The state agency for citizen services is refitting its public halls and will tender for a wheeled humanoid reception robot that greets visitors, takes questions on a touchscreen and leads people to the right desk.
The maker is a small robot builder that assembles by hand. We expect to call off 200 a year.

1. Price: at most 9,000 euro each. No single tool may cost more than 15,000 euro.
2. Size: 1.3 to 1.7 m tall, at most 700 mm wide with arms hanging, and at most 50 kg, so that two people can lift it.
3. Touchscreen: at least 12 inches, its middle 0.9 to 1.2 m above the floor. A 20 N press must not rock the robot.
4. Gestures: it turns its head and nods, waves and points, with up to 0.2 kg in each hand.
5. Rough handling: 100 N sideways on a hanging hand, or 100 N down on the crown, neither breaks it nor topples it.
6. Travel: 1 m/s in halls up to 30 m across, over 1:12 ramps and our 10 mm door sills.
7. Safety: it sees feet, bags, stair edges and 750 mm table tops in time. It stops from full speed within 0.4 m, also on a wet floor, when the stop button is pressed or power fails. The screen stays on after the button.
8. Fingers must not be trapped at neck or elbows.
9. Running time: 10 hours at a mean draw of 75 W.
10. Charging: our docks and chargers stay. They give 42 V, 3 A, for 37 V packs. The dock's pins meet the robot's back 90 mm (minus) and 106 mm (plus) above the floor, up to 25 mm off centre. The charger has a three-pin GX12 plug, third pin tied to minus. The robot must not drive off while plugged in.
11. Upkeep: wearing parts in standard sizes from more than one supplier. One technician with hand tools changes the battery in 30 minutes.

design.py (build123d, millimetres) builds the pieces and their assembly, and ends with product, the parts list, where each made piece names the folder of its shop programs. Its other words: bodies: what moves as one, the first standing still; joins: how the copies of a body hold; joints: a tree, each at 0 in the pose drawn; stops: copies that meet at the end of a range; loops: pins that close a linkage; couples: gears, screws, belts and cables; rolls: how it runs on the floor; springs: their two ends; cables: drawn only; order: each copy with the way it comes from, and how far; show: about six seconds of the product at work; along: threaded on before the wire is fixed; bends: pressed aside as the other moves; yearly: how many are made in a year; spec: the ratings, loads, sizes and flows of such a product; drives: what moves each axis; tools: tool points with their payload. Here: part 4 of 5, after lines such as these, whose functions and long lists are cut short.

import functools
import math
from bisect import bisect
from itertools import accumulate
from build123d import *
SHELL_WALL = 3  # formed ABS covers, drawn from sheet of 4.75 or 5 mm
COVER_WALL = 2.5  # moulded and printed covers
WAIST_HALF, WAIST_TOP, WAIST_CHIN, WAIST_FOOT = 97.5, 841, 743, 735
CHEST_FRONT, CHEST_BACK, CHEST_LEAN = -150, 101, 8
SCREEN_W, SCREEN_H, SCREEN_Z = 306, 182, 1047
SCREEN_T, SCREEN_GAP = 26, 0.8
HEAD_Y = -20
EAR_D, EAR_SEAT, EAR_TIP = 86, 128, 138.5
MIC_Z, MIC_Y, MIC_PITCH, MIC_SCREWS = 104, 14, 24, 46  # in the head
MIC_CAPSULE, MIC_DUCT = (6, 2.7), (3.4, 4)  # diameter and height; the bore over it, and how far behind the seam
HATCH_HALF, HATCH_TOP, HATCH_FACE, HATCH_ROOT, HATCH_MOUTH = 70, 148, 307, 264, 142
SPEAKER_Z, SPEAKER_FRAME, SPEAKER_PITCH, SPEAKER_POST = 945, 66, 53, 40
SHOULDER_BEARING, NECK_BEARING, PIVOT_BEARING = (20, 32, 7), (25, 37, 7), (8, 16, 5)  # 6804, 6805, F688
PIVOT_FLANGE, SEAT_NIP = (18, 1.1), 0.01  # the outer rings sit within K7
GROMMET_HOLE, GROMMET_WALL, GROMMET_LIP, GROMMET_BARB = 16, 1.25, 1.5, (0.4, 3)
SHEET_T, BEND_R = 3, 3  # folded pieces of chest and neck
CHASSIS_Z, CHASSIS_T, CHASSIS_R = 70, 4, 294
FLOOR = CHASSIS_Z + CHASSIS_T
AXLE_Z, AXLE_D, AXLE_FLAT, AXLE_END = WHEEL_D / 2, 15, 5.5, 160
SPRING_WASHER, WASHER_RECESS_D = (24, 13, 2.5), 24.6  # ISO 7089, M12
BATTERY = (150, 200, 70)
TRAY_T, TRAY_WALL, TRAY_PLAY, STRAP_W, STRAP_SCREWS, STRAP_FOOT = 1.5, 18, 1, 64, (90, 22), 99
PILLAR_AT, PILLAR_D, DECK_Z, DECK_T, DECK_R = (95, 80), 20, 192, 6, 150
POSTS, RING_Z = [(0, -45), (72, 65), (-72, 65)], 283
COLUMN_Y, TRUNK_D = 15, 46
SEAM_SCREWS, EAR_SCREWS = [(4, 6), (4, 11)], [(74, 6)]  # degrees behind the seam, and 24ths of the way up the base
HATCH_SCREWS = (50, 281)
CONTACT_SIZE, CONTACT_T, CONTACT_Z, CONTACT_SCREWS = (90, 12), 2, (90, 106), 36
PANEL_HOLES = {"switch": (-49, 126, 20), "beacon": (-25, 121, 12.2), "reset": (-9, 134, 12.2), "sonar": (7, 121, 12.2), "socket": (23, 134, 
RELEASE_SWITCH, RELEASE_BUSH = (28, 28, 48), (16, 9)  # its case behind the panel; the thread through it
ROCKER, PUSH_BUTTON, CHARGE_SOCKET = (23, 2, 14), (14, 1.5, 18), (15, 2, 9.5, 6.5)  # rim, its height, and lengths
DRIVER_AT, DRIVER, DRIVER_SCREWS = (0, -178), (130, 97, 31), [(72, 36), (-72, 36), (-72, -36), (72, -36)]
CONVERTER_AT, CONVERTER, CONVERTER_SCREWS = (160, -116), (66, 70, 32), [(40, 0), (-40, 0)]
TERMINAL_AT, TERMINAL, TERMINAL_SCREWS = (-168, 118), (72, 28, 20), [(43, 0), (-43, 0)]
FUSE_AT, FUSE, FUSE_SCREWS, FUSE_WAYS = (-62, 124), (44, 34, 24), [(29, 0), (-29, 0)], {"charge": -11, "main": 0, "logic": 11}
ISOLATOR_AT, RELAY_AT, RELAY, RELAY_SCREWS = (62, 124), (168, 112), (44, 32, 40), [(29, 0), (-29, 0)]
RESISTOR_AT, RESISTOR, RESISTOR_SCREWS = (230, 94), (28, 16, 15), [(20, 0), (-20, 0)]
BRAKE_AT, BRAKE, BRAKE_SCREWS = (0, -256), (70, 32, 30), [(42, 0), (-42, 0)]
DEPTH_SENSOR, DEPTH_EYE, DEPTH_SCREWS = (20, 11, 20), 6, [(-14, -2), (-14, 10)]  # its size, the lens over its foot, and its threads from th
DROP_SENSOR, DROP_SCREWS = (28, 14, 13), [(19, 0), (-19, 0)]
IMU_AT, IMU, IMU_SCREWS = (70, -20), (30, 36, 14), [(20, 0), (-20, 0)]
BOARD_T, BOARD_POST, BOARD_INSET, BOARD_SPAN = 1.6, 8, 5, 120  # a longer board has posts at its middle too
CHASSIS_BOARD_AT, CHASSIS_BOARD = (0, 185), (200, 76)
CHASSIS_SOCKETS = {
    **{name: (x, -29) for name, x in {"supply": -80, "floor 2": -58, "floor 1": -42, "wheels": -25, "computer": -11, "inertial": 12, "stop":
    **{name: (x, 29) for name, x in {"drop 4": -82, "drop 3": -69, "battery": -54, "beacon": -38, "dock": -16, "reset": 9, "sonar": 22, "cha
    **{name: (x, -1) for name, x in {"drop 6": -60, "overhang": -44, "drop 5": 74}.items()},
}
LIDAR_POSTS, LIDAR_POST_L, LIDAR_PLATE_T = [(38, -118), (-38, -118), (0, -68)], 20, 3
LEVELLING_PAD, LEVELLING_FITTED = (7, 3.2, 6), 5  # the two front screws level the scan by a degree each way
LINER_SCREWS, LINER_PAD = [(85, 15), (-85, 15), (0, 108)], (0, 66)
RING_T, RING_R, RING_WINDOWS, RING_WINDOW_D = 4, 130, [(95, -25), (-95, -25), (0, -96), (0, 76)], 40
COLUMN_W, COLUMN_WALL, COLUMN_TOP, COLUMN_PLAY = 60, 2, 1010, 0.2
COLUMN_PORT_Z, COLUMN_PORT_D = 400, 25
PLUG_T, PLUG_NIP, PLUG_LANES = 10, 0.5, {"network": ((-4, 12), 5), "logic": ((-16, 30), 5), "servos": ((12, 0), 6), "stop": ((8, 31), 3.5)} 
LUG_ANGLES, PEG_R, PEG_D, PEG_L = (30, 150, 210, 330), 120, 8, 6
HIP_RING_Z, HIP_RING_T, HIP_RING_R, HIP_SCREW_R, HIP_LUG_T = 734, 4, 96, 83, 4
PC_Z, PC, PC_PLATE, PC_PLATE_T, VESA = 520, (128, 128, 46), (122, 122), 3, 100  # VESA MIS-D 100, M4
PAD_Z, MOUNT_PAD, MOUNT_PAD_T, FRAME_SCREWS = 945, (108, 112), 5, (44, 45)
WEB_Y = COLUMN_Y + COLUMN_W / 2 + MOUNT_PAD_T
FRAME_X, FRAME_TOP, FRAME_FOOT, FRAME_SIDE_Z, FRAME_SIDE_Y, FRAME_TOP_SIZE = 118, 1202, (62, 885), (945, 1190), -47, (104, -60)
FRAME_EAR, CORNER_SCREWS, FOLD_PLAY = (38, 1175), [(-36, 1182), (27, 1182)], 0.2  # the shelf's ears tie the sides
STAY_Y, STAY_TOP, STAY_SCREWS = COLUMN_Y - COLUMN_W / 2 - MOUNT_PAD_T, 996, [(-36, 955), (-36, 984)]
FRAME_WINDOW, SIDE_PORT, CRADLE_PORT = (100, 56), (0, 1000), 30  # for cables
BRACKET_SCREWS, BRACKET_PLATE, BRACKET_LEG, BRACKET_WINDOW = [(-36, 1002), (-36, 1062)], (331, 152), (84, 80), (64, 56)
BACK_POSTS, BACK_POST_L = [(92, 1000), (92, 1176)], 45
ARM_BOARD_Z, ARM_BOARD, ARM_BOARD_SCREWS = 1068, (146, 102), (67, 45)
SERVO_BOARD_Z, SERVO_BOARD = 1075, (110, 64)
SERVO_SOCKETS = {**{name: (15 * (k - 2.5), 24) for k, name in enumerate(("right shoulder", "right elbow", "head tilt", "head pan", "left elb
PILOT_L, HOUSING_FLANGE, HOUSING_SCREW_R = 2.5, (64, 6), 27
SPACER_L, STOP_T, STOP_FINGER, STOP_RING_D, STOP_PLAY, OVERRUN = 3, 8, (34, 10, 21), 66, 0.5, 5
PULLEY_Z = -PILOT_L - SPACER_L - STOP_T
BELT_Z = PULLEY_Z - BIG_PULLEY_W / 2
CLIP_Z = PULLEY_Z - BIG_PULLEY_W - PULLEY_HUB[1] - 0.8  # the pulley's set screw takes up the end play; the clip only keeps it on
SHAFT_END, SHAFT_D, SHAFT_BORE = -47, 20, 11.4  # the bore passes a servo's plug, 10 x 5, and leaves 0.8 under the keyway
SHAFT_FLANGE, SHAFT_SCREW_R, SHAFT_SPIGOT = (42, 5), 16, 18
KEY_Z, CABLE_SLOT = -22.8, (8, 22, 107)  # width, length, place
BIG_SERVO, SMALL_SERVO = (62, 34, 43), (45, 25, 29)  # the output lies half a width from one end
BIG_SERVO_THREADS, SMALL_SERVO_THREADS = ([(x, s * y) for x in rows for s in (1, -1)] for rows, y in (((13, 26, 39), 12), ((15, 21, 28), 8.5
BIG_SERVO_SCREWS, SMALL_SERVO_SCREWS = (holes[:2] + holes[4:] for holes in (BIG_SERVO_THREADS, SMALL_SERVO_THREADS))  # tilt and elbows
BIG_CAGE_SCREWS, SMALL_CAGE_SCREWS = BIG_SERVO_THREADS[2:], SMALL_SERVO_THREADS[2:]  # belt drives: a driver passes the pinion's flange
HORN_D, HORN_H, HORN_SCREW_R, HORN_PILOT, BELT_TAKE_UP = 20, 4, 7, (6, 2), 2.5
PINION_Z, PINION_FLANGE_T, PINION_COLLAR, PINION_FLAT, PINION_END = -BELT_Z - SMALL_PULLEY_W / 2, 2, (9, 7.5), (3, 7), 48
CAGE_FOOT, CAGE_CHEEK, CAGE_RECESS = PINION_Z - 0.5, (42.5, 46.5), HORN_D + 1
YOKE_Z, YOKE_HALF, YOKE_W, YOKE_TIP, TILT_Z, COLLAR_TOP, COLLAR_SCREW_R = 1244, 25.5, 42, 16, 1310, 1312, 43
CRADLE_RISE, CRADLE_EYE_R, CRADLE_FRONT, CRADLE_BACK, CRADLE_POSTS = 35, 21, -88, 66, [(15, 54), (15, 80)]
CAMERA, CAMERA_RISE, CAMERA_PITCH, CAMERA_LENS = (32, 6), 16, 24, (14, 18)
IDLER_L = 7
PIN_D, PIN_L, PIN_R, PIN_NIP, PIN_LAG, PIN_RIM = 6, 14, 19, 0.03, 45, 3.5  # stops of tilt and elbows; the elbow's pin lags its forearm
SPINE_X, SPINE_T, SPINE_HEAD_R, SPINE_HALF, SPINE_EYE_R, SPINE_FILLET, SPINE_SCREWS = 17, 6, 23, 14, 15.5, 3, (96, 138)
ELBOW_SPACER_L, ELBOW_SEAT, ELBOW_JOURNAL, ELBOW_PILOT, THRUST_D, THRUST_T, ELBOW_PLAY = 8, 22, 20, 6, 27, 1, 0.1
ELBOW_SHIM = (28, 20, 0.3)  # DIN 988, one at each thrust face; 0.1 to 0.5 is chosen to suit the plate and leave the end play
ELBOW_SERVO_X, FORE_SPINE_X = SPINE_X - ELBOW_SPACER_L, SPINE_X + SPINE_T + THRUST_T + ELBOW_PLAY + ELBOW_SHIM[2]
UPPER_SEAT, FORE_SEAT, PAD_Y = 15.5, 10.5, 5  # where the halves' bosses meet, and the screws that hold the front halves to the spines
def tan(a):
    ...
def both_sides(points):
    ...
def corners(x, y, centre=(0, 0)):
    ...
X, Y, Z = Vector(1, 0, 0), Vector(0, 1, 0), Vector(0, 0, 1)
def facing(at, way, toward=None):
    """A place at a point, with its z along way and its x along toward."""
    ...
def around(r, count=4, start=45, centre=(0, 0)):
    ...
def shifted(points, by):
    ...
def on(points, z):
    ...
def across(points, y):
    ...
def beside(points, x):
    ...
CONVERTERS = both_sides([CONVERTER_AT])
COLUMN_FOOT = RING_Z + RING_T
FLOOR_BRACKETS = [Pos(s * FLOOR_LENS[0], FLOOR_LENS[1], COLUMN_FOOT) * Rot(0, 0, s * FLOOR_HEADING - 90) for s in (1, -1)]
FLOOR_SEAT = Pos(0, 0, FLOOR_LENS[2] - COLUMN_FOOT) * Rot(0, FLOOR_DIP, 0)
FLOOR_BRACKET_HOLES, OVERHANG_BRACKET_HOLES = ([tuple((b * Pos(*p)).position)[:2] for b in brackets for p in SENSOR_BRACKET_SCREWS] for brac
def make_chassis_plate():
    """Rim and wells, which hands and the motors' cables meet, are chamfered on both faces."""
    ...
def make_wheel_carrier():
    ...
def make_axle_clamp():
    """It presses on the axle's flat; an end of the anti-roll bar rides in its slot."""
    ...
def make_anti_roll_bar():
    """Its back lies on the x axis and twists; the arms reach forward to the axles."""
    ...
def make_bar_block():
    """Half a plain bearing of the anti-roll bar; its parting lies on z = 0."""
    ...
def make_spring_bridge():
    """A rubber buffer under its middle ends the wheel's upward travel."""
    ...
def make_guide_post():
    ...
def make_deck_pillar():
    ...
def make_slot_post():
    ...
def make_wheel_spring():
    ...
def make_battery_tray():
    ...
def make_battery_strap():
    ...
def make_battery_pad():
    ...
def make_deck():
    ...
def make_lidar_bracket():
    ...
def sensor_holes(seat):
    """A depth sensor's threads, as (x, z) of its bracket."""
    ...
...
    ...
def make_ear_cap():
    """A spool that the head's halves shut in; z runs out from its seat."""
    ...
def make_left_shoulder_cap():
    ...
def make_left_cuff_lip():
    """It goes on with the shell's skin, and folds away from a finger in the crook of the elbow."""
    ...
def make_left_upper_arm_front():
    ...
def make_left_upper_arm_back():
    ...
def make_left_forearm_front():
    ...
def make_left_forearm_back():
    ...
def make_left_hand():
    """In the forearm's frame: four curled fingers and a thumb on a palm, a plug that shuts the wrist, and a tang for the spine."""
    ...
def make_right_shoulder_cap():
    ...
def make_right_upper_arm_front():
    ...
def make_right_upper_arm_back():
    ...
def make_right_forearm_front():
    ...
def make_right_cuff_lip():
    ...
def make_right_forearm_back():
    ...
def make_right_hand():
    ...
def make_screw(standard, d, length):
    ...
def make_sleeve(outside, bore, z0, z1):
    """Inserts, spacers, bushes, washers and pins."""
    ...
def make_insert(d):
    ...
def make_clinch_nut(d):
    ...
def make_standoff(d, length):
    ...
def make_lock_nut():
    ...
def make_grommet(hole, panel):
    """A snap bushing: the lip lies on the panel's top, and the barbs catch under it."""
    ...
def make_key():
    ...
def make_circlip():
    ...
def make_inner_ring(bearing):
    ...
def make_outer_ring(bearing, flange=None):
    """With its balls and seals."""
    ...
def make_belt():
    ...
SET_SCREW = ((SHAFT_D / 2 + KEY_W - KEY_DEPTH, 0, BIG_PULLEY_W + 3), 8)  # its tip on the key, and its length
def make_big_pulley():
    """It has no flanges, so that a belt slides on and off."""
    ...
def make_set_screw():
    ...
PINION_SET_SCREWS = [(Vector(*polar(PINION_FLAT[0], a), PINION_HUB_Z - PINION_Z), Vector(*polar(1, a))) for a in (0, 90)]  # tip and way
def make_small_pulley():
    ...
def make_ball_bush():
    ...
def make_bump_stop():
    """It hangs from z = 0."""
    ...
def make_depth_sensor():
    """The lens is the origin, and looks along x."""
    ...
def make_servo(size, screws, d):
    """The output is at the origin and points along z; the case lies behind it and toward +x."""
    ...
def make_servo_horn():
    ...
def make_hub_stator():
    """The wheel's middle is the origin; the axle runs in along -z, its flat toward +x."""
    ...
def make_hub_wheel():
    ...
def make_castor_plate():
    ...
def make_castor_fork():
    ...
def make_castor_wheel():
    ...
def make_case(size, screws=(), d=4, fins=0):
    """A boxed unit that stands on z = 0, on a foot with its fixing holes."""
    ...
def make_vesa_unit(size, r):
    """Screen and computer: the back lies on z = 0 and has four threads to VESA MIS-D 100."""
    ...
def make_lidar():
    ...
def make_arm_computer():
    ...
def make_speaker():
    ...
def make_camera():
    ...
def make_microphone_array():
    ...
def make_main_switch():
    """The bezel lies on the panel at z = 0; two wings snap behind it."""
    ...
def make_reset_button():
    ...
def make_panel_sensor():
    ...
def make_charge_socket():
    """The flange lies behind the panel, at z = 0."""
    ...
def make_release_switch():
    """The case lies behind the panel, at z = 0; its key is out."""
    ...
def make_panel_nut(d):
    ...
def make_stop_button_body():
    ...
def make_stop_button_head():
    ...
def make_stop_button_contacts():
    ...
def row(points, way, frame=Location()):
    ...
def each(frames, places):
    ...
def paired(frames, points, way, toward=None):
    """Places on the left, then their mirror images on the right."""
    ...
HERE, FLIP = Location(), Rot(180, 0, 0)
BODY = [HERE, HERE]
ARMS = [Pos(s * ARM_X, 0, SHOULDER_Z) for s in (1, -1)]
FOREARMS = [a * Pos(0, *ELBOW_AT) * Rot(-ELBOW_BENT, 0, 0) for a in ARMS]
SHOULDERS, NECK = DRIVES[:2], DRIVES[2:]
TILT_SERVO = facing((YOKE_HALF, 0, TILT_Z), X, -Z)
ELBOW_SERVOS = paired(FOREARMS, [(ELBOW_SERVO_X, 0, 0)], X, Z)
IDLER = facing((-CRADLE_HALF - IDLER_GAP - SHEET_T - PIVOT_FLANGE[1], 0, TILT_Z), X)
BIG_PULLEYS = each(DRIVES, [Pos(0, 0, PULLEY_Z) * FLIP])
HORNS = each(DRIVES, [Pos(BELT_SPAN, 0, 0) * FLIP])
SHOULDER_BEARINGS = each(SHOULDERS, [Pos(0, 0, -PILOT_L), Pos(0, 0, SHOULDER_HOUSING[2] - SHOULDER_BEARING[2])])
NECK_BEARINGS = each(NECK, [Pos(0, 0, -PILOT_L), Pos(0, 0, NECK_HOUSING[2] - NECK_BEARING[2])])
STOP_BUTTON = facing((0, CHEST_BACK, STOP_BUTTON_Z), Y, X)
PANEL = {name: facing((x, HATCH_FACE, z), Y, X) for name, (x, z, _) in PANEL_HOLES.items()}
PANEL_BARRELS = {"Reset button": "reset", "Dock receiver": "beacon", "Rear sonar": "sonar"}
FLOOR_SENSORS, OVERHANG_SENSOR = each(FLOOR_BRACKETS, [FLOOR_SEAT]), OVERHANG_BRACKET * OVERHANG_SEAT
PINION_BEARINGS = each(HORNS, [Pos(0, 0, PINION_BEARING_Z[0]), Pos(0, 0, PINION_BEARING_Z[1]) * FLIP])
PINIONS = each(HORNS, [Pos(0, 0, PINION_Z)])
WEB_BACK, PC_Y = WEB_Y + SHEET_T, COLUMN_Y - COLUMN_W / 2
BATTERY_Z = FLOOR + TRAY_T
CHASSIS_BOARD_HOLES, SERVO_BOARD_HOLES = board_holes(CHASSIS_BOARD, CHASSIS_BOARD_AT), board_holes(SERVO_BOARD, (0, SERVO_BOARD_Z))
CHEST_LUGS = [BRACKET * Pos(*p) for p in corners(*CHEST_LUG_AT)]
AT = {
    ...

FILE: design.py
    "Cover screw": on_base(SEAM_SCREWS + EAR_SCREWS),
    "Rear hatch": [HERE],
    "Hatch insert": row(on(both_sides([HATCH_SCREWS]), FLOOR), -Z),
    "Hatch screw": row(on(both_sides([HATCH_SCREWS]), CHASSIS_Z), -Z),
    "Dock contact": [facing((0, HATCH_FACE, z), Y, X) for z in CONTACT_Z],
    "Contact insert": row(across(CONTACT_HOLES, HATCH_FACE), Y),
    "Contact screw": row(across(CONTACT_HOLES, HATCH_FACE + CONTACT_T), Y),
    "Main switch": [PANEL["switch"]],
    **{piece: [PANEL[hole]] for piece, hole in PANEL_BARRELS.items()},
    **{f"{piece} nut": [PANEL[hole] * Pos(0, 0, -COVER_WALL)] for piece, hole in PANEL_BARRELS.items()},
    "Charge socket": [PANEL["socket"] * Pos(0, 0, -COVER_WALL)], "Charge socket nut": [PANEL["socket"] * FLIP],
    "Brake release switch": [PANEL["release"] * Pos(0, 0, -COVER_WALL)], "Brake release nut": [PANEL["release"] * FLIP],
    "Slot liner": [HERE],
    "Liner insert": row(on(LINER_SCREWS, RING_Z), Z),
    "Liner screw": row(on(LINER_SCREWS, COLUMN_FOOT), Z),
    # column and skirt
    "Foot ring": [Pos(0, 0, RING_Z)],
    "Column tube": [Pos(0, COLUMN_Y, COLUMN_FOOT)],
    "Hip ring": [Pos(0, 0, HIP_RING_Z)],
    "Waist plate": [Pos(0, 0, WAIST_PLATE_Z)],
    "Computer plate": [facing((0, PC_Y, PC_Z), -Y, X)],
    "Frame pad": [facing((0, WEB_Y, PAD_Z), -Y, X), facing((0, STAY_Y, PAD_Z), Y, X)],
    "Ring grommet": [Pos(0, COLUMN_Y, COLUMN_FOOT) * FLIP],
    "Column grommet": [facing((0, PC_Y + COLUMN_WALL, COLUMN_PORT_Z), -Y, X)],
    "Column plug": [Pos(0, 0, COLUMN_TOP - PLUG_T)],
    "Column screw": row(on(POSTS, COLUMN_FOOT), Z),
    "Floor sensor bracket": FLOOR_BRACKETS, "Floor sensor": FLOOR_SENSORS,
    "Floor sensor screw": each(FLOOR_BRACKETS, row(across(sensor_holes(FLOOR_SEAT), -DEPTH_SENSOR[1] / 2 - TRAY_T), -Y)),
    "Floor bracket screw": row(on(FLOOR_BRACKET_HOLES, COLUMN_FOOT + TRAY_T), Z),
    "Navigation computer": [facing((0, PC_Y - PC_PLATE_T, PC_Z), -Y, X)],
    "Computer screw": row(across(corners(VESA / 2, VESA / 2, (0, PC_Z)), PC_Y), Y),
    **{name: [HERE, Rot(0, 0, 180)] for name in ("Skirt half", "Skirt tongue rail", "Skirt groove rail")},
    "Skirt foot lug": [Rot(0, 0, a) for a in LUG_ANGLES[::-1]],
    "Skirt hip lug": [Rot(0, 0, a) for a in LUG_ANGLES[::-1]],
    "Skirt screw": row(on(HIP_HOLES, HIP_RING_Z + HIP_RING_T + HIP_LUG_T), Z),
    "Waist cover": [HERE],
    "Waist screw": row(on(WAIST_HOLES, WAIST_TOP), Z),
    # chest
    "Chest frame": [HERE],
    "Frame screw": row(across(corners(*FRAME_SCREWS, (0, PAD_Z)), WEB_BACK), Y),
    "Chest stay": [HERE],
    "Stay nut": paired(BODY, beside(STAY_SCREWS, STAY_X), -X),
    "Stay screw": row(across(corners(*FRAME_SCREWS, (0, PAD_Z)), STAY_Y - SHEET_T), -Y),
    "Stay side screw": paired(BODY, beside(STAY_SCREWS, FRAME_X), X),
    "Corner nut": paired(BODY, beside(CORNER_SCREWS, FRAME_X - SHEET_T), -X),
    "Corner screw": paired(BODY, beside(CORNER_SCREWS, FRAME_X + FOLD_PLAY + SHEET_T), X),
    "Back nut": row(across(both_sides(BACK_POSTS), WEB_Y), -Y),
    "Bracket nut": paired(BODY, beside(BRACKET_SCREWS, FRAME_X - SHEET_T), -X),
    "Frame grommet": paired(BODY, beside([SIDE_PORT], FRAME_X - SHEET_T), X),
    "Screen bracket": [BRACKET],
    "Bracket screw": paired(BODY, beside(BRACKET_SCREWS, FRAME_X + FOLD_PLAY + SHEET_T), X),
    "Touchscreen": [BRACKET],
    "Screen screw": row(on(corners(VESA / 2, VESA / 2), -SHEET_T), -Z, BRACKET),
    "Servo board standoff": row(across(SERVO_BOARD_HOLES, WEB_Y), -Y),
    "Servo board": [facing((0, WEB_Y - BOARD_POST, SERVO_BOARD_Z), -Y, X)],
    "Servo board screw": row(across(SERVO_BOARD_HOLES, WEB_Y - BOARD_POST - BOARD_T), -Y),
    "Computer standoff": row(across(ARM_BOARD_HOLES, WEB_BACK), Y),
    "Android computer": [facing((0, WEB_BACK + BOARD_POST, ARM_BOARD_Z), Y, X)],
    "Computer board screw": row(across(ARM_BOARD_HOLES, WEB_BACK + BOARD_POST + BOARD_T), Y),
    "Speaker standoff": row(across(SPEAKER_HOLES, WEB_BACK), Y),
    "Speaker": [facing((0, WEB_BACK + SPEAKER_POST, SPEAKER_Z), Y, X)],
    "Speaker screw": row(across(SPEAKER_HOLES, WEB_BACK + SPEAKER_POST + 2), Y),
    "Speaker gasket": [facing((0, WEB_BACK + SPEAKER_POST + 2, SPEAKER_Z), Y, X)],
    "Chest front": [HERE],
    "Left upper chest lug": CHEST_LUGS[:1], "Right upper chest lug": CHEST_LUGS[1:2], "Right lower chest lug": CHEST_LUGS[2:3], "Left lower chest lug": CHEST_LUGS[3:],
    "Chest insert": each(CHEST_LUGS, [FLIP]),
    "Chest screw": each(CHEST_LUGS, [Pos(0, 0, -SHEET_T) * FLIP]),
    "Back standoff": row(across(both_sides(BACK_POSTS), WEB_BACK), Y),
    "Chest back": [HERE],
    "Back screw": row(across(both_sides(BACK_POSTS), CHEST_BACK), Y),
    "Emergency stop body": [STOP_BUTTON], "Emergency stop head": [STOP_BUTTON], "Emergency stop contacts": [STOP_BUTTON],
    "Emergency stop nut": [STOP_BUTTON * Pos(0, 0, -SHELL_WALL)],
    # belt drives: left shoulder, right shoulder, pan
    "Shoulder housing": SHOULDERS, "Neck housing": NECK,
    "Housing screw": each(DRIVES, row(on(around(HOUSING_SCREW_R), HOUSING_FLANGE[1]), Z)),
    "Shoulder bearing outer ring": SHOULDER_BEARINGS, "Shoulder bearing inner ring": SHOULDER_BEARINGS,
    "Neck bearing outer ring": NECK_BEARINGS, "Neck bearing inner ring": NECK_BEARINGS,
    "Shoulder shaft": SHOULDERS, "Neck spindle": NECK,
    "Shoulder spacer": each(SHOULDERS, [Pos(0, 0, -PILOT_L - SPACER_L)]), "Neck spacer": each(NECK, [Pos(0, 0, -PILOT_L - SPACER_L)]),
    "Key": each(DRIVES, [Pos(0, 0, KEY_Z)]),
    "Stop finger": each(DRIVES, [Pos(0, 0, PULLEY_Z)]),
    "Shoulder stop ring": [DRIVES[0] * Pos(0, 0, -SHEET_T) * FLIP, DRIVES[1] * Pos(0, 0, -SHEET_T - STOP_T)], "Neck stop ring": each(NECK, [Pos(0, 0, -SHEET_T - STOP_T)]),
    "Big pulley": BIG_PULLEYS,
    "Set screw": each(BIG_PULLEYS, [facing(Vector(SET_SCREW[0]) + X * SET_SCREW[1], X)]),
    "Circlip": each(DRIVES, [Pos(0, 0, CLIP_Z)]),
    "Shoulder servo": SERVO_SEATS[:2], "Shoulder servo horn": HORNS[:2],
    "Shoulder servo screw": each(SERVO_SEATS[:2], row(on(BIG_CAGE_SCREWS, CAGE_FOOT), Z)),
    "Pan servo": SERVO_SEATS[2:], "Pan servo horn": HORNS[2:],
    "Pan servo screw": each(SERVO_SEATS[2:], row(on(SMALL_CAGE_SCREWS, CAGE_FOOT), Z)),
    "Pinion cage": HORNS, "Pinion shaft": HORNS,
    "Pinion bearing outer ring": PINION_BEARINGS, "Pinion bearing inner ring": PINION_BEARINGS,
    "Horn screw": each(HORNS, row(on(HORN_HOLES, HORN_H + PINION_FLANGE_T), Z)),
    "Small pulley": PINIONS,
    "Pulley screw": each(PINIONS, [facing(tip + way * SET_SCREW[1], way) for tip, way in PINION_SET_SCREWS]),
    "Timing belt": each(DRIVES, [Pos(0, 0, BELT_Z)]),
    # neck and head
    "Tilt yoke": [TILT],
    "Yoke screw": row(on(around(SHAFT_SCREW_R), YOKE_Z + SHEET_T), Z),
    "Yoke nut": row([(-YOKE_HALF, 0, TILT_Z - drop) for drop in (0, PIN_R)], X),
    "Tilt stop screw": [facing((-YOKE_HALF - SHEET_T, 0, TILT_Z - PIN_R), -X)],
    "Tilt servo": [TILT_SERVO], "Tilt servo horn": [TILT_SERVO],
    "Tilt servo screw": row(on(BIG_SERVO_SCREWS, SHEET_T), Z, TILT_SERVO),
    "Neck collar": [Pos(0, 0, FRAME_TOP)],
    "Collar insert": row(on(COLLAR_HOLES, FRAME_TOP), -Z),
    "Collar screw": row(on(COLLAR_HOLES, FRAME_TOP - SHEET_T), -Z),
    "Head cradle": [TILT],
    "Cradle screw": row(on(HORN_HOLES, HORN_H + SHEET_T), Z, TILT_SERVO),
    "Cradle grommet": [TILT * Pos(0, CRADLE_PORT, CRADLE_RISE)],
    "Idler bearing outer ring": [IDLER], "Idler bearing inner ring": [IDLER],
    "Idler sleeve": [facing((-YOKE_HALF - SHEET_T, 0, TILT_Z), -X)],
    "Idler screw": [facing((-YOKE_HALF - SHEET_T - IDLER_L, 0, TILT_Z), -X)],
    "Camera": [facing((0, CRADLE_FRONT, TILT_Z + CAMERA_RISE), -Y, X)],
    "Camera screw": row(across(CAMERA_HOLES, CRADLE_FRONT + SHEET_T), Y, TILT),
    "Head back": [HEAD], "Head front": [HEAD],
    "Head post insert": row(across(HEAD_POSTS, CRADLE_BACK - HEAD_Y), -Y, HEAD),
    "Head post screw": row(across(HEAD_POSTS, CRADLE_BACK - HEAD_Y - SHEET_T), -Y, HEAD),
    "Microphone array": [HEAD * facing((0, MIC_Y, MIC_Z), -Y, X)],
    "Microphone insert": row(across(MIC_HOLES, MIC_Y), -Y, HEAD),
    "Microphone screw": row(across(MIC_HOLES, MIC_Y - BOARD_T), -Y, HEAD),
    "Microphone duct": [HEAD], "Microphone capsule": row(MIC_FACES, Z, HEAD), "Neck guard": [HEAD],
    "Visor": [HEAD * VISOR],
    "Ear cap": paired([HEAD, HEAD], [(EAR_SEAT, 0, 0)], X),
    "Head insert": row(across(HEAD_HOLES, 0), Y, HEAD),
    "Head screw": row(across(HEAD_HOLES, HEAD_SCREW_SEAT), Y, HEAD),
    # arms
    **{f"{hand} {name}": [frames[k]] for k, hand in enumerate(("Left", "Right")) for frames, names in ((ARMS, ("shoulder cap", "upper arm front", "upper arm back")), (FOREARMS, ("forearm front", "cuff lip", "forearm back", "hand"))) for name in names},
    **{name: [f * Pos(s * (x + SPINE_T / 2) - SPINE_T / 2, 0, 0) for f, s in zip(frames, (1, -1))] for name, frames, x in (("Upper spine", ARMS, SPINE_X), ("Forearm spine", FOREARMS, FORE_SPINE_X))},
    "Shaft screw": paired(ARMS, beside(around(SHAFT_SCREW_R), SPINE_X - SHAFT_FLANGE[1]), -X),
    "Shoulder cap insert": paired(ARMS, beside(CAP_HOLES, SPINE_X + SPINE_T), -X),
    "Shoulder cap screw": paired(ARMS, beside(CAP_HOLES, SPINE_X), -X),
    "Elbow servo": ELBOW_SERVOS, "Elbow servo horn": ELBOW_SERVOS,
    "Servo spacer": each(ELBOW_SERVOS, row(on(SMALL_SERVO_SCREWS, 0), Z)),
    "Elbow servo screw": each(ELBOW_SERVOS, row(on(SMALL_SERVO_SCREWS, ELBOW_SPACER_L + SPINE_T), Z)),
    "Elbow hub": each(ELBOW_SERVOS, [Pos(0, 0, HORN_H)]),
    "Hub screw": each(ELBOW_SERVOS, row(on(HORN_HOLES, HORN_H + HUB_SEAT + SPINE_T), Z)),
    "Elbow shim": each(ELBOW_SERVOS, [Pos(0, 0, HORN_H + z) for z in (HUB_FLANGE_T, HUB_SEAT - ELBOW_SHIM[2])]),
    "Elbow bush": each(ELBOW_SERVOS, [Pos(0, 0, ELBOW_SPACER_L + SPINE_T / 2) * end * Pos(0, 0, -SPINE_T / 2 - THRUST_T) for end in (HERE, FLIP)]),
    "Elbow stop pin": paired(FOREARMS, beside([PIN_AT], FORE_SPINE_X + SPINE_T), X),
    "Upper spine insert": paired(ARMS, beside(UPPER_PADS, SPINE_X), X),
    "Upper spine screw": paired(ARMS, beside(UPPER_PADS, SPINE_X + SPINE_T), X),
    "Upper arm insert": paired(ARMS, across(UPPER_BOSSES, UPPER_SEAT), Y),
    "Upper arm screw": paired(ARMS, across(UPPER_BOSSES, UPPER_SEAT + 3), Y),
    "Forearm spine insert": paired(FOREARMS, beside(FORE_PADS, FORE_SPINE_X), X),
    "Forearm spine screw": paired(FOREARMS, beside(FORE_PADS, FORE_SPINE_X + SPINE_T), X),
    "Forearm insert": paired(FOREARMS, across(FORE_BOSSES, FORE_SEAT), Y),
    "Forearm screw": paired(FOREARMS, across(FORE_BOSSES, FORE_SEAT + 3), Y),
    "Hand insert": paired(FOREARMS, beside(HAND_HOLES, FORE_SPINE_X), X),
    "Hand screw": paired(FOREARMS, beside(HAND_HOLES, FORE_SPINE_X + SPINE_T), X),
}

SCREWS = {
    ("ISO4762", 8, 16): ["Pillar screw", "Deck screw", "Post screw", "Column screw"],
    ("ISO4762", 6, 30): ["Clamp screw"],
    ("ISO4762", 6, 12): ["Guide screw"],
    ("ISO7380", 6, 12): ["Bridge screw"],
    ("ISO7380", 6, 16): ["Castor screw"],
    ("ISO7380", 5, 12): ["Idler screw"],
    ("ISO4762", 5, 8): ["Frame screw", "Stay screw", "Tilt stop screw"],
    ("ISO4762", 4, 35): ["Bar block screw"],
    ("ISO4762", 4, 16): ["Housing screw"],
    ("ISO7380", 4, 12): ["Upper spine screw", "Forearm spine screw", "Hand screw"],
    ("ISO4762", 4, 10): ["Hatch screw", "Liner screw", "Bracket screw", "Corner screw", "Stay side screw", "Shaft screw"],
    ("ISO7380", 4, 8): ["Unit screw", "Strap screw", "Computer screw", "Screen screw", "Chest screw", "Yoke screw", "Head post screw"],
    ("ISO7380-2", 4, 8): ["Cover screw", "Skirt screw", "Waist screw", "Back screw"],
    ("ISO7380", 3, 12): ["Levelling screw"],
    ("ISO7380", 3, 10): ["Shoulder cap screw"],
    ("ISO7380", 3, 8): ["Inertial sensor screw", "Lidar screw", "Tilt servo screw", "Collar screw", "Camera screw", "Head screw", "Upper arm screw", "Forearm screw"],
    ("ISO7380", 3, 6): ["Drop sensor screw", "Chassis board screw", "Servo board screw", "Computer board screw", "Speaker screw", "Contact screw", "Microphone screw", "Floor sensor screw", "Floor bracket screw", "Overhang sensor screw", "Overhang bracket screw"],
    ("ISO4762", 3, 20): ["Shoulder servo screw"],
    ("ISO4762", 2.5, 20): ["Elbow servo screw", "Hub screw", "Pan servo screw"],
    ("ISO4762", 2.5, 6): ["Cradle screw"],
    ("ISO7380", 2.5, 5): ["Horn screw"],
}
INSERTS = {
    4: ["Seam insert", "Cover insert", "Hatch insert", "Liner insert", "Chest insert", "Head post insert", "Upper spine insert", "Forearm spine insert", "Hand insert"],
    3: ["Contact insert", "Collar insert", "Microphone insert", "Head insert", "Shoulder cap insert", "Upper arm insert", "Forearm insert"],
}
CLINCH_NUTS = {4: ["Corner nut", "Bracket nut", "Back nut", "Stay nut"], 5: ["Yoke nut"]}
GROMMETS = {"Chassis grommet": (GROMMET_HOLE, CHASSIS_T), "Deck grommet": (TRUNK_D, DECK_T), "Ring grommet": (TRUNK_D, RING_T), "Column grommet": (COLUMN_PORT_D, COLUMN_WALL), "Frame grommet": (GROMMET_HOLE, SHEET_T), "Cradle grommet": (GROMMET_HOLE, SHEET_T)}
STANDOFFS = {(3, BOARD_POST): ["Chassis board standoff", "Servo board standoff", "Computer standoff"], (3, LIDAR_POST_L): ["Lidar standoff"], (3, SPEAKER_POST): ["Speaker standoff"], (4, BACK_POST_L): ["Back standoff"]}


def placed(piece, name):
    return [place * piece for place in AT[name]]


if __name__ == "__main__":
    assembly = Compound(children=[
        *placed(make_chassis_plate(), "Chassis plate"),  # Chassis plate
        *placed(make_castor_plate(), "Castor plate"),  # Castor plate
        *placed(make_castor_fork(), "Castor fork"),  # Castor fork
        *placed(make_castor_wheel(), "Castor wheel"),  # Castor wheel
        *placed(make_screw("ISO7380", 6, 16), "Castor screw"),  # Castor screw
        *placed(make_lock_nut(), "Castor nut"),  # Castor nut
        *placed(make_guide_post(), "Guide post"),  # Guide post
        *placed(make_screw("ISO4762", 6, 12), "Guide screw"),  # Guide screw
        *placed(make_wheel_carrier(), "Wheel carrier"),  # Wheel carrier
        *placed(make_ball_bush(), "Guide bush"),  # Guide bush
        *placed(make_sleeve(*SPRING_WASHER[:2], 0, SPRING_WASHER[2]), "Spring seat washer"),  # Spring seat washer
        *placed(make_wheel_spring(), "Wheel spring"),  # Wheel spring
        *placed(make_spring_bridge(), "Spring bridge"),  # Spring bridge
        *placed(make_screw("ISO7380", 6, 12), "Bridge screw"),  # Bridge screw
        *placed(make_bump_stop(), "Bump stop"),  # Bump stop
        *placed(make_hub_stator(), "Hub motor stator"),  # Hub motor stator
        *placed(make_hub_wheel(), "Hub motor wheel"),  # Hub motor wheel
        *placed(make_axle_clamp(), "Axle clamp"),  # Axle clamp
        *placed(make_screw("ISO4762", 6, 30), "Clamp screw"),  # Clamp screw
        *placed(make_anti_roll_bar(), "Anti-roll bar"),  # Anti-roll bar
        *placed(make_bar_block(), "Bar block"),  # Bar block
        *placed(make_screw("ISO4762", 4, 35), "Bar block screw"),  # Bar block screw
        *placed(make_case(DROP_SENSOR, DROP_SCREWS, 3), "Drop sensor"),  # Drop sensor
        *placed(make_case(DROP_SENSOR, DROP_SCREWS, 3), "Front drop sensor"),  # Front drop sensor
        *placed(make_screw("ISO7380", 3, 6), "Drop sensor screw"),  # Drop sensor screw
        *placed(make_grommet(*GROMMETS["Chassis grommet"]), "Chassis grommet"),  # Chassis grommet
        *placed(make_battery_tray(), "Battery tray"),  # Battery tray
        *placed(make_case(BATTERY), "Battery"),  # Battery
        *placed(make_battery_pad(), "Battery pad"),  # Battery pad
        *placed(make_battery_strap(), "Battery strap"),  # Battery strap
        *placed(make_screw("ISO7380", 4, 8), "Strap screw"),  # Strap screw
        *placed(make_case(DRIVER, DRIVER_SCREWS), "Wheel driver"),  # Wheel driver
        *placed(make_case(CONVERTER, CONVERTER_SCREWS, fins=8), "Servo converter"),  # Servo converter
        *placed(make_case(CONVERTER, CONVERTER_SCREWS, fins=8), "Logic converter"),  # Logic converter
        *placed(make_case(TERMINAL, TERMINAL_SCREWS, fins=6), "Terminal block"),  # Terminal block
        *placed(make_case(FUSE, FUSE_SCREWS), "Fuse holder"),  # Fuse holder
        *placed(make_case(RELAY, RELAY_SCREWS), "Drive relay"),  # Drive relay
        *placed(make_case(RELAY, RELAY_SCREWS), "Isolating relay"),  # Isolating relay
        *placed(make_case(RESISTOR, RESISTOR_SCREWS), "Precharge resistor"),  # Precharge resistor
        *placed(make_case(BRAKE, BRAKE_SCREWS), "Brake relay"),  # Brake relay
        *placed(make_screw("ISO7380", 4, 8), "Unit screw"),  # Unit screw
        *placed(make_standoff(3, BOARD_POST), "Chassis board standoff"),  # Chassis board standoff
        *placed(make_chassis_board(), "Chassis board"),  # Chassis board
        *placed(make_screw("ISO7380", 3, 6), "Chassis board screw"),  # Chassis board screw
        *placed(make_deck_pillar(), "Deck pillar"),  # Deck pillar
        *placed(make_screw("ISO4762", 8, 16), "Pillar screw"),  # Pillar screw
        *placed(make_deck(), "Deck"),  # Deck
        *placed(make_screw("ISO4762", 8, 16), "Deck screw"),  # Deck screw
        *placed(make_grommet(*GROMMETS["Deck grommet"]), "Deck grommet"),  # Deck grommet
        *placed(make_slot_post(), "Slot post"),  # Slot post
        *placed(make_screw("ISO4762", 8, 16), "Post screw"),  # Post screw
        *placed(make_case(IMU, IMU_SCREWS, 3), "Inertial sensor"),  # Inertial sensor
        *placed(make_screw("ISO7380", 3, 8), "Inertial sensor screw"),  # Inertial sensor screw
        *placed(make_overhang_sensor_bracket(), "Overhang sensor bracket"),  # Overhang sensor bracket
        *placed(make_depth_sensor(), "Overhang sensor"),  # Overhang sensor
        *placed(make_screw("ISO7380", 3, 6), "Overhang sensor screw"),  # Overhang sensor screw
        *placed(make_screw("ISO7380", 3, 6), "Overhang bracket screw"),  # Overhang bracket screw
        *placed(make_standoff(3, LIDAR_POST_L), "Lidar standoff"),  # Lidar standoff
        *placed(make_sleeve(*LEVELLING_PAD[:2], 0, LEVELLING_PAD[2]), "Levelling pad"),  # Levelling pad
        *placed(make_lidar_bracket(), "Lidar bracket"),  # Lidar bracket
        *placed(make_screw("ISO7380", 3, 12), "Levelling screw"),  # Levelling screw
        *placed(make_lidar(), "Lidar"),  # Lidar
        *placed(make_screw("ISO7380", 3, 8), "Lidar screw"),  # Lidar screw
        *placed(make_base_front(), "Base front"),  # Base front
        *placed(make_base_back(), "Base back"),  # Base back
        *placed(make_left_seam_tab(), "Left seam tab"),  # Left seam tab
        *placed(make_right_seam_tab(), "Right seam tab"),  # Right seam tab
        *placed(make_cover_lug(), "Cover lug"),  # Cover lug
        *placed(make_insert(4), "Seam insert"),  # Seam insert
        *placed(make_insert(4), "Cover insert"),  # Cover insert
        *placed(make_screw("ISO7380-2", 4, 8), "Cover screw"),  # Cover screw
        *placed(make_rear_hatch(), "Rear hatch"),  # Rear hatch
        *placed(make_insert(4), "Hatch insert"),  # Hatch insert
        *placed(make_screw("ISO4762", 4, 10), "Hatch screw"),  # Hatch screw
        *placed(make_dock_contact(), "Dock contact"),  # Dock contact
        *placed(make_insert(3), "Contact insert"),  # Contact insert
        *placed(make_screw("ISO7380", 3, 6), "Contact screw"),  # Contact screw
        *placed(make_main_switch(), "Main switch"),  # Main switch
        *placed(make_reset_button(), "Reset button"),  # Reset button
        *placed(make_panel_nut(12), "Reset button nut"),  # Reset button nut
        *placed(make_panel_sensor(), "Dock receiver"),  # Dock receiver
        *placed(make_panel_nut(12), "Dock receiver nut"),  # Dock receiver nut
        *placed(make_panel_sensor(), "Rear sonar"),  # Rear sonar
        *placed(make_panel_nut(12), "Rear sonar nut"),  # Rear sonar nut
        *placed(make_charge_socket(), "Charge socket"),  # Charge socket
        *placed(make_panel_nut(12), "Charge socket nut"),  # Charge socket nut
        *placed(make_release_switch(), "Brake release switch"),  # Brake release switch
        *placed(make_panel_nut(RELEASE_BUSH[0]), "Brake release nut"),  # Brake release nut

        *placed(make_slot_liner(), "Slot liner"),  # Slot liner
        *placed(make_insert(4), "Liner insert"),  # Liner insert
        *placed(make_screw("ISO4762", 4, 10), "Liner screw"),  # Liner screw
        *placed(make_foot_ring(), "Foot ring"),  # Foot ring
        *placed(make_column_tube(), "Column tube"),  # Column tube
        *placed(make_hip_ring(), "Hip ring"),  # Hip ring
        *placed(make_waist_plate(), "Waist plate"),  # Waist plate
        *placed(make_computer_plate(), "Computer plate"),  # Computer plate
        *placed(make_frame_pad(), "Frame pad"),  # Frame pad
        *placed(make_grommet(*GROMMETS["Ring grommet"]), "Ring grommet"),  # Ring grommet
        *placed(make_grommet(*GROMMETS["Column grommet"]), "Column grommet"),  # Column grommet
        *placed(make_column_plug(), "Column plug"),  # Column plug
        *placed(make_screw("ISO4762", 8, 16), "Column screw"),  # Column screw
        *placed(make_floor_sensor_bracket(), "Floor sensor bracket"),  # Floor sensor bracket
        *placed(make_depth_sensor(), "Floor sensor"),  # Floor sensor
        *placed(make_screw("ISO7380", 3, 6), "Floor sensor screw"),  # Floor sensor screw
        *placed(make_screw("ISO7380", 3, 6), "Floor bracket screw"),  # Floor bracket screw
        *placed(make_vesa_unit(PC, 10), "Navigation computer"),  # Navigation computer
        *placed(make_screw("ISO7380", 4, 8), "Computer screw"),  # Computer screw
        *placed(make_skirt_half(), "Skirt half"),  # Skirt half
        *placed(make_skirt_tongue_rail(), "Skirt tongue rail"),  # Skirt tongue rail
        *placed(make_skirt_groove_rail(), "Skirt groove rail"),  # Skirt groove rail
        *placed(make_skirt_foot_lug(), "Skirt foot lug"),  # Skirt foot lug
        *placed(make_skirt_hip_lug(), "Skirt hip lug"),  # Skirt hip lug
        *placed(make_screw("ISO7380-2", 4, 8), "Skirt screw"),  # Skirt screw
        *placed(make_waist_cover(), "Waist cover"),  # Waist cover
        *placed(make_screw("ISO7380-2", 4, 8), "Waist screw"),  # Waist screw
        *placed(make_chest_frame(), "Chest frame"),  # Chest frame
        *placed(make_screw("ISO4762", 5, 8), "Frame screw"),  # Frame screw
        *placed(make_chest_stay(), "Chest stay"),  # Chest stay
        *placed(make_clinch_nut(4), "Stay nut"),  # Stay nut
        *placed(make_screw("ISO4762", 5, 8), "Stay screw"),  # Stay screw
        *placed(make_screw("ISO4762", 4, 10), "Stay side screw"),  # Stay side screw
        *placed(make_clinch_nut(4), "Corner nut"),  # Corner nut
        *placed(make_screw("ISO4762", 4, 10), "Corner screw"),  # Corner screw
        *placed(make_clinch_nut(4), "Back nut"),  # Back nut
        *placed(make_clinch_nut(4), "Bracket nut"),  # Bracket nut
        *placed(make_grommet(*GROMMETS["Frame grommet"]), "Frame grommet"),  # Frame grommet
        *placed(make_screen_bracket(), "Screen bracket"),  # Screen bracket
        *placed(make_screw("ISO4762", 4, 10), "Bracket screw"),  # Bracket screw
        *placed(make_vesa_unit((SCREEN_W, SCREEN_H, SCREEN_T), 2.5), "Touchscreen"),  # Touchscreen
        *placed(make_screw("ISO7380", 4, 8), "Screen screw"),  # Screen screw
        *placed(make_standoff(3, BOARD_POST), "Servo board standoff"),  # Servo board standoff
        *placed(make_servo_board(), "Servo board"),  # Servo board
        *placed(make_screw("ISO7380", 3, 6), "Servo board screw"),  # Servo board screw
        *placed(make_standoff(3, BOARD_POST), "Computer standoff"),  # Computer standoff
        *placed(make_arm_computer(), "Android computer"),  # Android computer
        *placed(make_screw("ISO7380", 3, 6), "Computer board screw"),  # Computer board screw
        *placed(make_standoff(3, SPEAKER_POST), "Speaker standoff"),  # Speaker standoff
        *placed(make_speaker(), "Speaker"),  # Speaker
        *placed(make_screw("ISO7380", 3, 6), "Speaker screw"),  # Speaker screw
        *placed(make_speaker_gasket(), "Speaker gasket"),  # Speaker gasket
        *placed(make_chest_front(), "Chest front"),  # Chest front
        *placed(make_left_upper_chest_lug(), "Left upper chest lug"),  # Left upper chest lug
        *placed(make_right_upper_chest_lug(), "Right upper chest lug"),  # Right upper chest lug
        *placed(make_right_lower_chest_lug(), "Right lower chest lug"),  # Right lower chest lug
        *placed(make_left_lower_chest_lug(), "Left lower chest lug"),  # Left lower chest lug
        *placed(make_insert(4), "Chest insert"),  # Chest insert
        *placed(make_screw("ISO7380", 4, 8), "Chest screw"),  # Chest screw
        *placed(make_standoff(4, BACK_POST_L), "Back standoff"),  # Back standoff
        *placed(make_chest_back(), "Chest back"),  # Chest back
        *placed(make_screw("ISO7380-2", 4, 8), "Back screw"),  # Back screw
        *placed(make_stop_button_body(), "Emergency stop body"),  # Emergency stop body
        *placed(make_stop_button_head(), "Emergency stop head"),  # Emergency stop head
        *placed(make_stop_button_contacts(), "Emergency stop contacts"),  # Emergency stop contacts
        *placed(make_sleeve(29, 22, -6, 0), "Emergency stop nut"),  # Emergency stop nut
        *placed(make_shoulder_housing(), "Shoulder housing"),  # Shoulder housing
        *placed(make_neck_housing(), "Neck housing"),  # Neck housing
        *placed(make_screw("ISO4762", 4, 16), "Housing screw"),  # Housing screw
        *placed(make_outer_ring(SHOULDER_BEARING), "Shoulder bearing outer ring"),  # Shoulder bearing outer ring
        *placed(make_inner_ring(SHOULDER_BEARING), "Shoulder bearing inner ring"),  # Shoulder bearing inner ring
        *placed(make_outer_ring(NECK_BEARING), "Neck bearing outer ring"),  # Neck bearing outer ring
        *placed(make_inner_ring(NECK_BEARING), "Neck bearing inner ring"),  # Neck bearing inner ring
        *placed(make_shoulder_shaft(), "Shoulder shaft"),  # Shoulder shaft
        *placed(make_neck_spindle(), "Neck spindle"),  # Neck spindle
        *placed(make_shoulder_spacer(), "Shoulder spacer"),  # Shoulder spacer
        *placed(make_neck_spacer(), "Neck spacer"),  # Neck spacer
        *placed(make_key(), "Key"),  # Key
        *placed(make_stop_finger(), "Stop finger"),  # Stop finger
        *placed(make_shoulder_stop_ring(), "Shoulder stop ring"),  # Shoulder stop ring
        *placed(make_neck_stop_ring(), "Neck stop ring"),  # Neck stop ring
        *placed(make_big_pulley(), "Big pulley"),  # Big pulley
        *placed(make_set_screw(), "Set screw"),  # Set screw
        *placed(make_circlip(), "Circlip"),  # Circlip
        *placed(make_servo(BIG_SERVO, BIG_SERVO_THREADS, 3), "Shoulder servo"),  # Shoulder servo
        *placed(make_servo_horn(), "Shoulder servo horn"),  # Shoulder servo horn
        *placed(make_screw("ISO4762", 3, 20), "Shoulder servo screw"),  # Shoulder servo screw
        *placed(make_servo(SMALL_SERVO, SMALL_SERVO_THREADS, 2.5), "Pan servo"),  # Pan servo
        *placed(make_servo_horn(), "Pan servo horn"),  # Pan servo horn
        *placed(make_screw("ISO4762", 2.5, 20), "Pan servo screw"),  # Pan servo screw
        *placed(make_pinion_cage(), "Pinion cage"),  # Pinion cage
        *placed(make_outer_ring(PIVOT_BEARING, PIVOT_FLANGE), "Pinion bearing outer ring"),  # Pinion bearing outer ring
        *placed(make_inner_ring(PIVOT_BEARING), "Pinion bearing inner ring"),  # Pinion bearing inner ring
        *placed(make_pinion_shaft(), "Pinion shaft"),  # Pinion shaft
        *placed(make_screw("ISO7380", 2.5, 5), "Horn screw"),  # Horn screw
        *placed(make_small_pulley(), "Small pulley"),  # Small pulley
        *placed(make_set_screw(), "Pulley screw"),  # Pulley screw
        *placed(make_belt(), "Timing belt"),  # Timing belt
        *placed(make_tilt_yoke(), "Tilt yoke"),  # Tilt yoke
        *placed(make_screw("ISO7380", 4, 8), "Yoke screw"),  # Yoke screw
        *placed(make_clinch_nut(5), "Yoke nut"),  # Yoke nut
        *placed(make_screw("ISO4762", 5, 8), "Tilt stop screw"),  # Tilt stop screw
        *placed(make_servo(BIG_SERVO, BIG_SERVO_THREADS, 3), "Tilt servo"),  # Tilt servo
        *placed(make_servo_horn(), "Tilt servo horn"),  # Tilt servo horn
        *placed(make_screw("ISO7380", 3, 8), "Tilt servo screw"),  # Tilt servo screw
        *placed(make_neck_collar(), "Neck collar"),  # Neck collar
        *placed(make_insert(3), "Collar insert"),  # Collar insert
        *placed(make_screw("ISO7380", 3, 8), "Collar screw"),  # Collar screw
        *placed(make_head_cradle(), "Head cradle"),  # Head cradle
        *placed(make_screw("ISO4762", 2.5, 6), "Cradle screw"),  # Cradle screw
        *placed(make_grommet(*GROMMETS["Cradle grommet"]), "Cradle grommet"),  # Cradle grommet
        *placed(make_outer_ring(PIVOT_BEARING, PIVOT_FLANGE), "Idler bearing outer ring"),  # Idler bearing outer ring
        *placed(make_inner_ring(PIVOT_BEARING), "Idler bearing inner ring"),  # Idler bearing inner ring
        *placed(make_idler_sleeve(), "Idler sleeve"),  # Idler sleeve
        *placed(make_screw("ISO7380", 5, 12), "Idler screw"),  # Idler screw
        *placed(make_camera(), "Camera"),  # Camera
        *placed(make_screw("ISO7380", 3, 8), "Camera screw"),  # Camera screw
        *placed(make_head_back(), "Head back"),  # Head back
        *placed(make_head_front(), "Head front"),  # Head front
        *placed(make_insert(4), "Head post insert"),  # Head post insert
        *placed(make_screw("ISO7380", 4, 8), "Head post screw"),  # Head post screw
        *placed(make_microphone_array(), "Microphone array"),  # Microphone array
        *placed(make_insert(3), "Microphone insert"),  # Microphone insert
        *placed(make_screw("ISO7380", 3, 6), "Microphone screw"),  # Microphone screw
        *placed(make_microphone_duct(), "Microphone duct"),  # Microphone duct
        *placed(make_sleeve(MIC_CAPSULE[0], 0, -MIC_CAPSULE[1], 0), "Microphone capsule"),  # Microphone capsule
        *placed(make_neck_guard(), "Neck guard"),  # Neck guard
        *placed(make_visor(), "Visor"),  # Visor
        *placed(make_ear_cap(), "Ear cap"),  # Ear cap
        *placed(make_insert(3), "Head insert"),  # Head insert
        *placed(make_screw("ISO7380", 3, 8), "Head screw"),  # Head screw
        *placed(make_left_shoulder_cap(), "Left shoulder cap"),  # Left shoulder cap
        *placed(make_left_upper_arm_front(), "Left upper arm front"),  # Left upper arm front
        *placed(make_left_upper_arm_back(), "Left upper arm back"),  # Left upper arm back
        *placed(make_left_forearm_front(), "Left forearm front"),  # Left forearm front
        *placed(make_left_cuff_lip(), "Left cuff lip"),  # Left cuff lip
        *placed(make_left_forearm_back(), "Left forearm back"),  # Left forearm back
        *placed(make_left_hand(), "Left hand"),  # Left hand
        *placed(make_right_shoulder_cap(), "Right shoulder cap"),  # Right shoulder cap
        *placed(make_right_upper_arm_front(), "Right upper arm front"),  # Right upper arm front
        *placed(make_right_upper_arm_back(), "Right upper arm back"),  # Right upper arm back
        *placed(make_right_forearm_front(), "Right forearm front"),  # Right forearm front
        *placed(make_right_cuff_lip(), "Right cuff lip"),  # Right cuff lip
        *placed(make_right_forearm_back(), "Right forearm back"),  # Right forearm back
        *placed(make_right_hand(), "Right hand"),  # Right hand
        *placed(make_upper_spine(), "Upper spine"),  # Upper spine
        *placed(make_forearm_spine(), "Forearm spine"),  # Forearm spine
        *placed(make_screw("ISO4762", 4, 10), "Shaft screw"),  # Shaft screw
        *placed(make_insert(3), "Shoulder cap insert"),  # Shoulder cap insert
        *placed(make_screw("ISO7380", 3, 10), "Shoulder cap screw"),  # Shoulder cap screw
        *placed(make_servo(SMALL_SERVO, SMALL_SERVO_THREADS, 2.5), "Elbow servo"),  # Elbow servo
        *placed(make_servo_horn(), "Elbow servo horn"),  # Elbow servo horn
        *placed(make_sleeve(4.5, 2.7, 0, ELBOW_SPACER_L), "Servo spacer"),  # Servo spacer
        *placed(make_screw("ISO4762", 2.5, 20), "Elbow servo screw"),  # Elbow servo screw
        *placed(make_elbow_hub(), "Elbow hub"),  # Elbow hub
        *placed(make_screw("ISO4762", 2.5, 20), "Hub screw"),  # Hub screw
        *placed(make_sleeve(*ELBOW_SHIM[:2], 0, ELBOW_SHIM[2]), "Elbow shim"),  # Elbow shim
        *placed(make_elbow_bush(), "Elbow bush"),  # Elbow bush
        *placed(make_sleeve(PIN_D, 0, -PIN_L, 0), "Elbow stop pin"),  # Elbow stop pin
        *placed(make_insert(4), "Upper spine insert"),  # Upper spine insert
        *placed(make_screw("ISO7380", 4, 12), "Upper spine screw"),  # Upper spine screw
        *placed(make_insert(3), "Upper arm insert"),  # Upper arm insert
        *placed(make_screw("ISO7380", 3, 8), "Upper arm screw"),  # Upper arm screw
        *placed(make_insert(4), "Forearm spine insert"),  # Forearm spine insert
        *placed(make_screw("ISO7380", 4, 12), "Forearm spine screw"),  # Forearm spine screw
        *placed(make_insert(3), "Forearm insert"),  # Forearm insert
        *placed(make_screw("ISO7380", 3, 8), "Forearm screw"),  # Forearm screw
        *placed(make_insert(4), "Hand insert"),  # Hand insert
        *placed(make_screw("ISO7380", 4, 12), "Hand screw"),  # Hand screw
    ])


# ================================================================ the harness
# Rails, by the poles of the terminal block
#   5 and 3, 37 V, 20 A: battery - main fuse, on 2.5 mm2. The pack has one port; its protection board reads the thermistor and cuts charge and discharge.
#   4 and 3, 37 V, 15 A: pole 5 - isolating relay - drive relay, with the precharge resistor across it - wheel driver and servo converter.
#   2 and 3, 37 V, 2 A: pole 5 - 5 A fuse - main switch - logic converter. Without it no relay has coil current, so all is off and the wheels are braked.
#   1 and 0, 12 V, 4.9 A of 6: logic converter - chassis board, navigation computer, Android computer and, through it, the screen.
#   12 V, 16.5 A of 20 with all joints at peak (shoulders 2.4 each, elbows 3.2, tilt 3.6, pan 1.6): servo converter - servo board, which fuses each servo at 5 A.
#   5 V, 0.5 A: on each board, for its controller and sensors. Lidar, camera and microphones take 5 V from USB.
#   42 V, 3 A: dock contacts or charge socket - diodes on the chassis board - 5 A fuse - pole 5, and back from pole 3.
#   The charger's plug ties the socket's third pin to minus. That holds both relay drivers off, live charger or not, so that the robot cannot leave on its cord.
# Motors and encoders
#   Hub motors: wheel driver, channels 1 and 2, by way of the brake relay; phases and encoder in one cable through each axle. The driver is on port 0 of the chassis board.
#   Six servos with their encoders: sockets of the servo board; 12 V and RS485 in one cable each. Those of the elbows pass the shoulder shafts, that of the tilt the spindle.
#   Each lead is made with both plugs and threaded by its small one: 10 x 5 at a servo, 7 x 4 at camera and microphones. The tilt's goes first.
# Sensors and buttons
#   Four rear drop sensors, inertial sensor, reset button: chassis board. Two floor sensors, overhang sensor, two front drop sensors, rear sonar and dock receiver: its port 0, with 12 V.
#   There is no bumper: a jolt at the inertial sensor, or wheel current without wheel speed, is taken as a hit, and the board stops the wheels.
#   Lidar and chassis board: navigation computer. Each microphone capsule has two leads to the array's board.
#   Touchscreen, camera, microphones, speaker and servo board: Android computer, which has Ethernet to the navigation computer.
#   Stop button: its two contacts lie in series with all three relays' coils, so it cuts wheels and servos at once; the computers stay on.
#   To start, both power relays' mirror contacts must show them open. The isolating relay closes on the resistor (0.9 A), the other two a second later.
# Brakes
#   Without coil current the brake relay takes the hub motors off the driver and shorts their phases. From 1 m/s the robot then stops in about 0.2 m;
#   on a ramp of 1:12 it creeps at under 0.1 m/s. No joint has a friction brake, and there is no fan.
#   To wheel a dead robot, a key turns the release switch: four poles open the two shorting links of each motor, and it rolls with about 15 N.
#   The fifth pole lies in the stop loop, so that nothing can be driven until the brake is back.
# On the chassis board, leads with unlike pin-outs have unlike plugs.
# A cable of several cores is drawn to one of its poles; plugs and cable ties are not drawn
CABLE_BEND = 3.6  # in diameters
RED = "red rubber"


def cable(d, *way, finish="black rubber"):
    """Straight runs between rounded corners; a body's name stands before the corners that move with it."""
    body, spots, through = "chassis", [], []
    for item in way:
        if isinstance(item, str):
            body = item
        else:
            spots.append((body, Vector(item)))
    ways = [(b - a).normalized() for (_, a), (_, b) in zip(spots, spots[1:])]
    for (body, p), before, after in zip(spots, ways[:1] + ways, ways + ways[-1:]):
        lead = CABLE_BEND * d * tan(before.get_angle(after) / 2)
        through += [[body, list(p - before * lead), list(before)], [body, list(p + after * lead), list(after)]][:2 if lead > 0.2 else 1]
    return {"d": d, "finish": finish, "through": through}


def plugged(socket, z):
    """A socket that looks up, and the corner above it."""
    return [socket, (*socket[:2], z)]


def arch(d, start, z, end, *via, **more):
    """Up from one socket, along at a height, and down into another."""
    return cable(d, *plugged(start, z), *on(via, z), *plugged(end, z)[::-1], **more)


def on_unit(at, size, x=0, y=0):
    return at[0] + x, at[1] + y, FLOOR + size[2]


def terminal(pole, row):
    return on_unit(TERMINAL_AT, TERMINAL, (pole - 2.5) * (TERMINAL[0] - 8) / 6, 8 * row)


def converter(k, x):
    return on_unit(CONVERTERS[k], CONVERTER, x, 28)


def fuse(way, end):
    return on_unit(FUSE_AT, FUSE, 12 * end, FUSE_WAYS[way])


def battery(x):
    return x, BATTERY[1] / 2 - 12, BATTERY_Z + BATTERY[2]


def chassis_socket(name, x=0):
    return *shifted([CHASSIS_SOCKETS[name]], (CHASSIS_BOARD_AT[0] + x, CHASSIS_BOARD_AT[1]))[0], FLOOR + BOARD_POST + BOARD_T


def servo_socket(name, y):
    """A socket of the servo board, and the corner in front of it."""
    x, up = SERVO_SOCKETS[name]
    return [(x, WEB_Y - BOARD_POST - BOARD_T, SERVO_BOARD_Z + up), (x, y, SERVO_BOARD_Z + up)]


def into_servo(seat, size, lead=14):
    return [(seat * Pos(size[0] - size[1] / 2 + out, 0, -size[2] / 2)).position for out in (lead, -2)]


def to_panel(start, name, deep, *via, x=0):
    """Up from a socket, and level into a unit of the hatch."""
    across_hatch, z, _ = PANEL_HOLES[name]
    return [*plugged(start, z), *on([*via, (across_hatch + x, 255), (across_hatch + x, HATCH_FACE - deep)], z)]


def out_of_release(x, z):
    return [(PANEL["release"] * Pos(x, -z, -COVER_WALL - RELEASE_SWITCH[2] - out)).position for out in (0, 18)]


def into_depth_sensor(seat):
    return [(seat * Pos(-DEPTH_SENSOR[0] - out, 0, DEPTH_SENSOR[2] / 2 - DEPTH_EYE)).position for out in (8, 0)]


def into_driver(s, y, z=94):
    """From the side, so that the battery slides out over the driver."""
    return mirrored(s, (92, y, z), (DRIVER[0] / 2, y, z))


def through_plug(name):
    return [(*PLUG_LANES[name][0], COLUMN_TOP + z) for z in (-50, 22)]


def into_computer(x, y, z):
    """Out of the column's port and up into the navigation computer."""
    return [(x, y, COLUMN_PORT_Z + z), (x, PC_Y - 27 + 1.5 * z, COLUMN_PORT_Z + z), (x, PC_Y - 27 + 1.5 * z, PC_Z - PC[1] / 2)]


def into_android(x, z):
    """Through the frame's window and down into the upper sockets."""
    return [(x, ANDROID_Y, z), (x, ANDROID_Y, ARM_BOARD_Z + ARM_BOARD[1] / 2)]


def mirrored(s, *points):
    return [(s * x, y, z) for x, y, z in points]


ANDROID_Y = WEB_BACK + BOARD_POST + 6
SPINDLE_LANES = {"tilt": (3.2, 0), "camera": (-1.7, -2.7), "microphone": (-1.7, 2.7)}
IN_SPINDLE = {name: [(*p, FRAME_TOP + SHAFT_END), "neck", (*p, YOKE_Z)] for name, p in SPINDLE_LANES.items()}
CAMERA_Z = TILT_Z + CAMERA_RISE

CABLES = [
    # supply
    arch(4, battery(-50), 163, fuse("main", 1), finish=RED),
    arch(4, fuse("main", -1), 114, terminal(5, 1), finish=RED),
    arch(4, battery(-65), 163, terminal(3, 1)),
    arch(4, terminal(5, -1), 140, on_unit(ISOLATOR_AT, RELAY, -12, -8), finish=RED),
    arch(4, on_unit(ISOLATOR_AT, RELAY, 12, -8), 132, on_unit(RELAY_AT, RELAY, -12, 0), finish=RED),
    arch(4, on_unit(RELAY_AT, RELAY, 12, 8), 158, terminal(4, 0), finish=RED),
    arch(4, on_unit(RELAY_AT, RELAY, 12, -8), 132, on_unit(RESISTOR_AT, RESISTOR)),
    cable(6, *plugged(terminal(4, -1), 128), *on([(-130, 75), (-130, -110), (-122, -178)], 128), *into_driver(-1, -178)),
    arch(5, terminal(4, 1), 150, converter(0, -20), (-100, 110), (135, 110), (135, -50)),
    *(arch(3, terminal(5, 0), z, fuse(way, -1), finish=RED) for way, z in (("logic", 121), ("charge", 110))),
    *(cable(3, *to_panel(start, "switch", ROCKER[2], turn, x=x), finish=RED) for start, turn, x in ((fuse("logic", 1), (-49, 200), 4), (terminal(2, 1), (-105, 200), -4))),
    arch(5, terminal(2, -1), 132, converter(1, 20), (-140, 72), (-140, -40)),
    arch(5, terminal(1, -1), 146, converter(1, 4), (-140, 70), (-140, -62)),
    arch(3.5, terminal(0, -1), 112, chassis_socket("supply"), (-224, 122), (-205, 156)),
    arch(3, chassis_socket("isolator"), 128, on_unit(ISOLATOR_AT, RELAY, 0, 8)),
    arch(3, chassis_socket("relay"), 128, on_unit(RELAY_AT, RELAY, 0, 10), (100, 152)),
    cable(3, *plugged(chassis_socket("brake"), 122), *on([(110, 136), (110, -215), (20, BRAKE_AT[1]), (0, BRAKE_AT[1])], 122), on_unit(BRAKE_AT, BRAKE)),
    # charging and the hatch
    arch(3, chassis_socket("battery", -2.5), 134, fuse("charge", 1), finish=RED),
    arch(3, chassis_socket("battery", 2.5), 118, terminal(3, 0), (-110, 170)),
    *(cable(3, *plugged(chassis_socket("dock", x), top), (CHASSIS_SOCKETS["dock"][0] + x, 245, top), (0, 280, z), (0, HATCH_FACE, z), finish=finish) for x, z, top, finish in zip((2, -2), CONTACT_Z, (98, 106), ("black rubber", RED))),
    cable(4.5, *to_panel(chassis_socket("charger"), "socket", COVER_WALL + CHARGE_SOCKET[3], (23, 236))),
    *(cable(3, *to_panel(chassis_socket(name), name, PUSH_BUTTON[2])) for name in PANEL_BARRELS.values()),
    cable(8, *out_of_release(4, 5), (111, 190, 141), (111, -215, 141), (22, -265, 141), on_unit(BRAKE_AT, BRAKE, 22, -9)),
    cable(3, *out_of_release(8, -9), (55, 182, 117), *plugged(chassis_socket("release"), 117)[::-1]),
    # wheels and the sensors of the base
    *(cable(5.5, f"{hand} carrier", *mirrored(s, (AXLE_END, 0, AXLE_Z), (118, 0, AXLE_Z)), "chassis", *mirrored(s, (118, 0, 118), (118, -215, 118), (80, -264, 94), (BRAKE[0] / 2, -264, 94))) for hand, s in (("left", 1), ("right", -1))),
    *(cable(5.5, *mirrored(s, (BRAKE[0] / 2, -249, 94), (92, -249, 94)), *into_driver(s, -205)) for s in (1, -1)),
    cable(3, *plugged(chassis_socket("wheels"), 124), *on([(-60, 146), (-110, 136), (-110, 40), (-104, -40), (-110, -60), (-110, -125)], 124), *into_driver(-1, -155)),
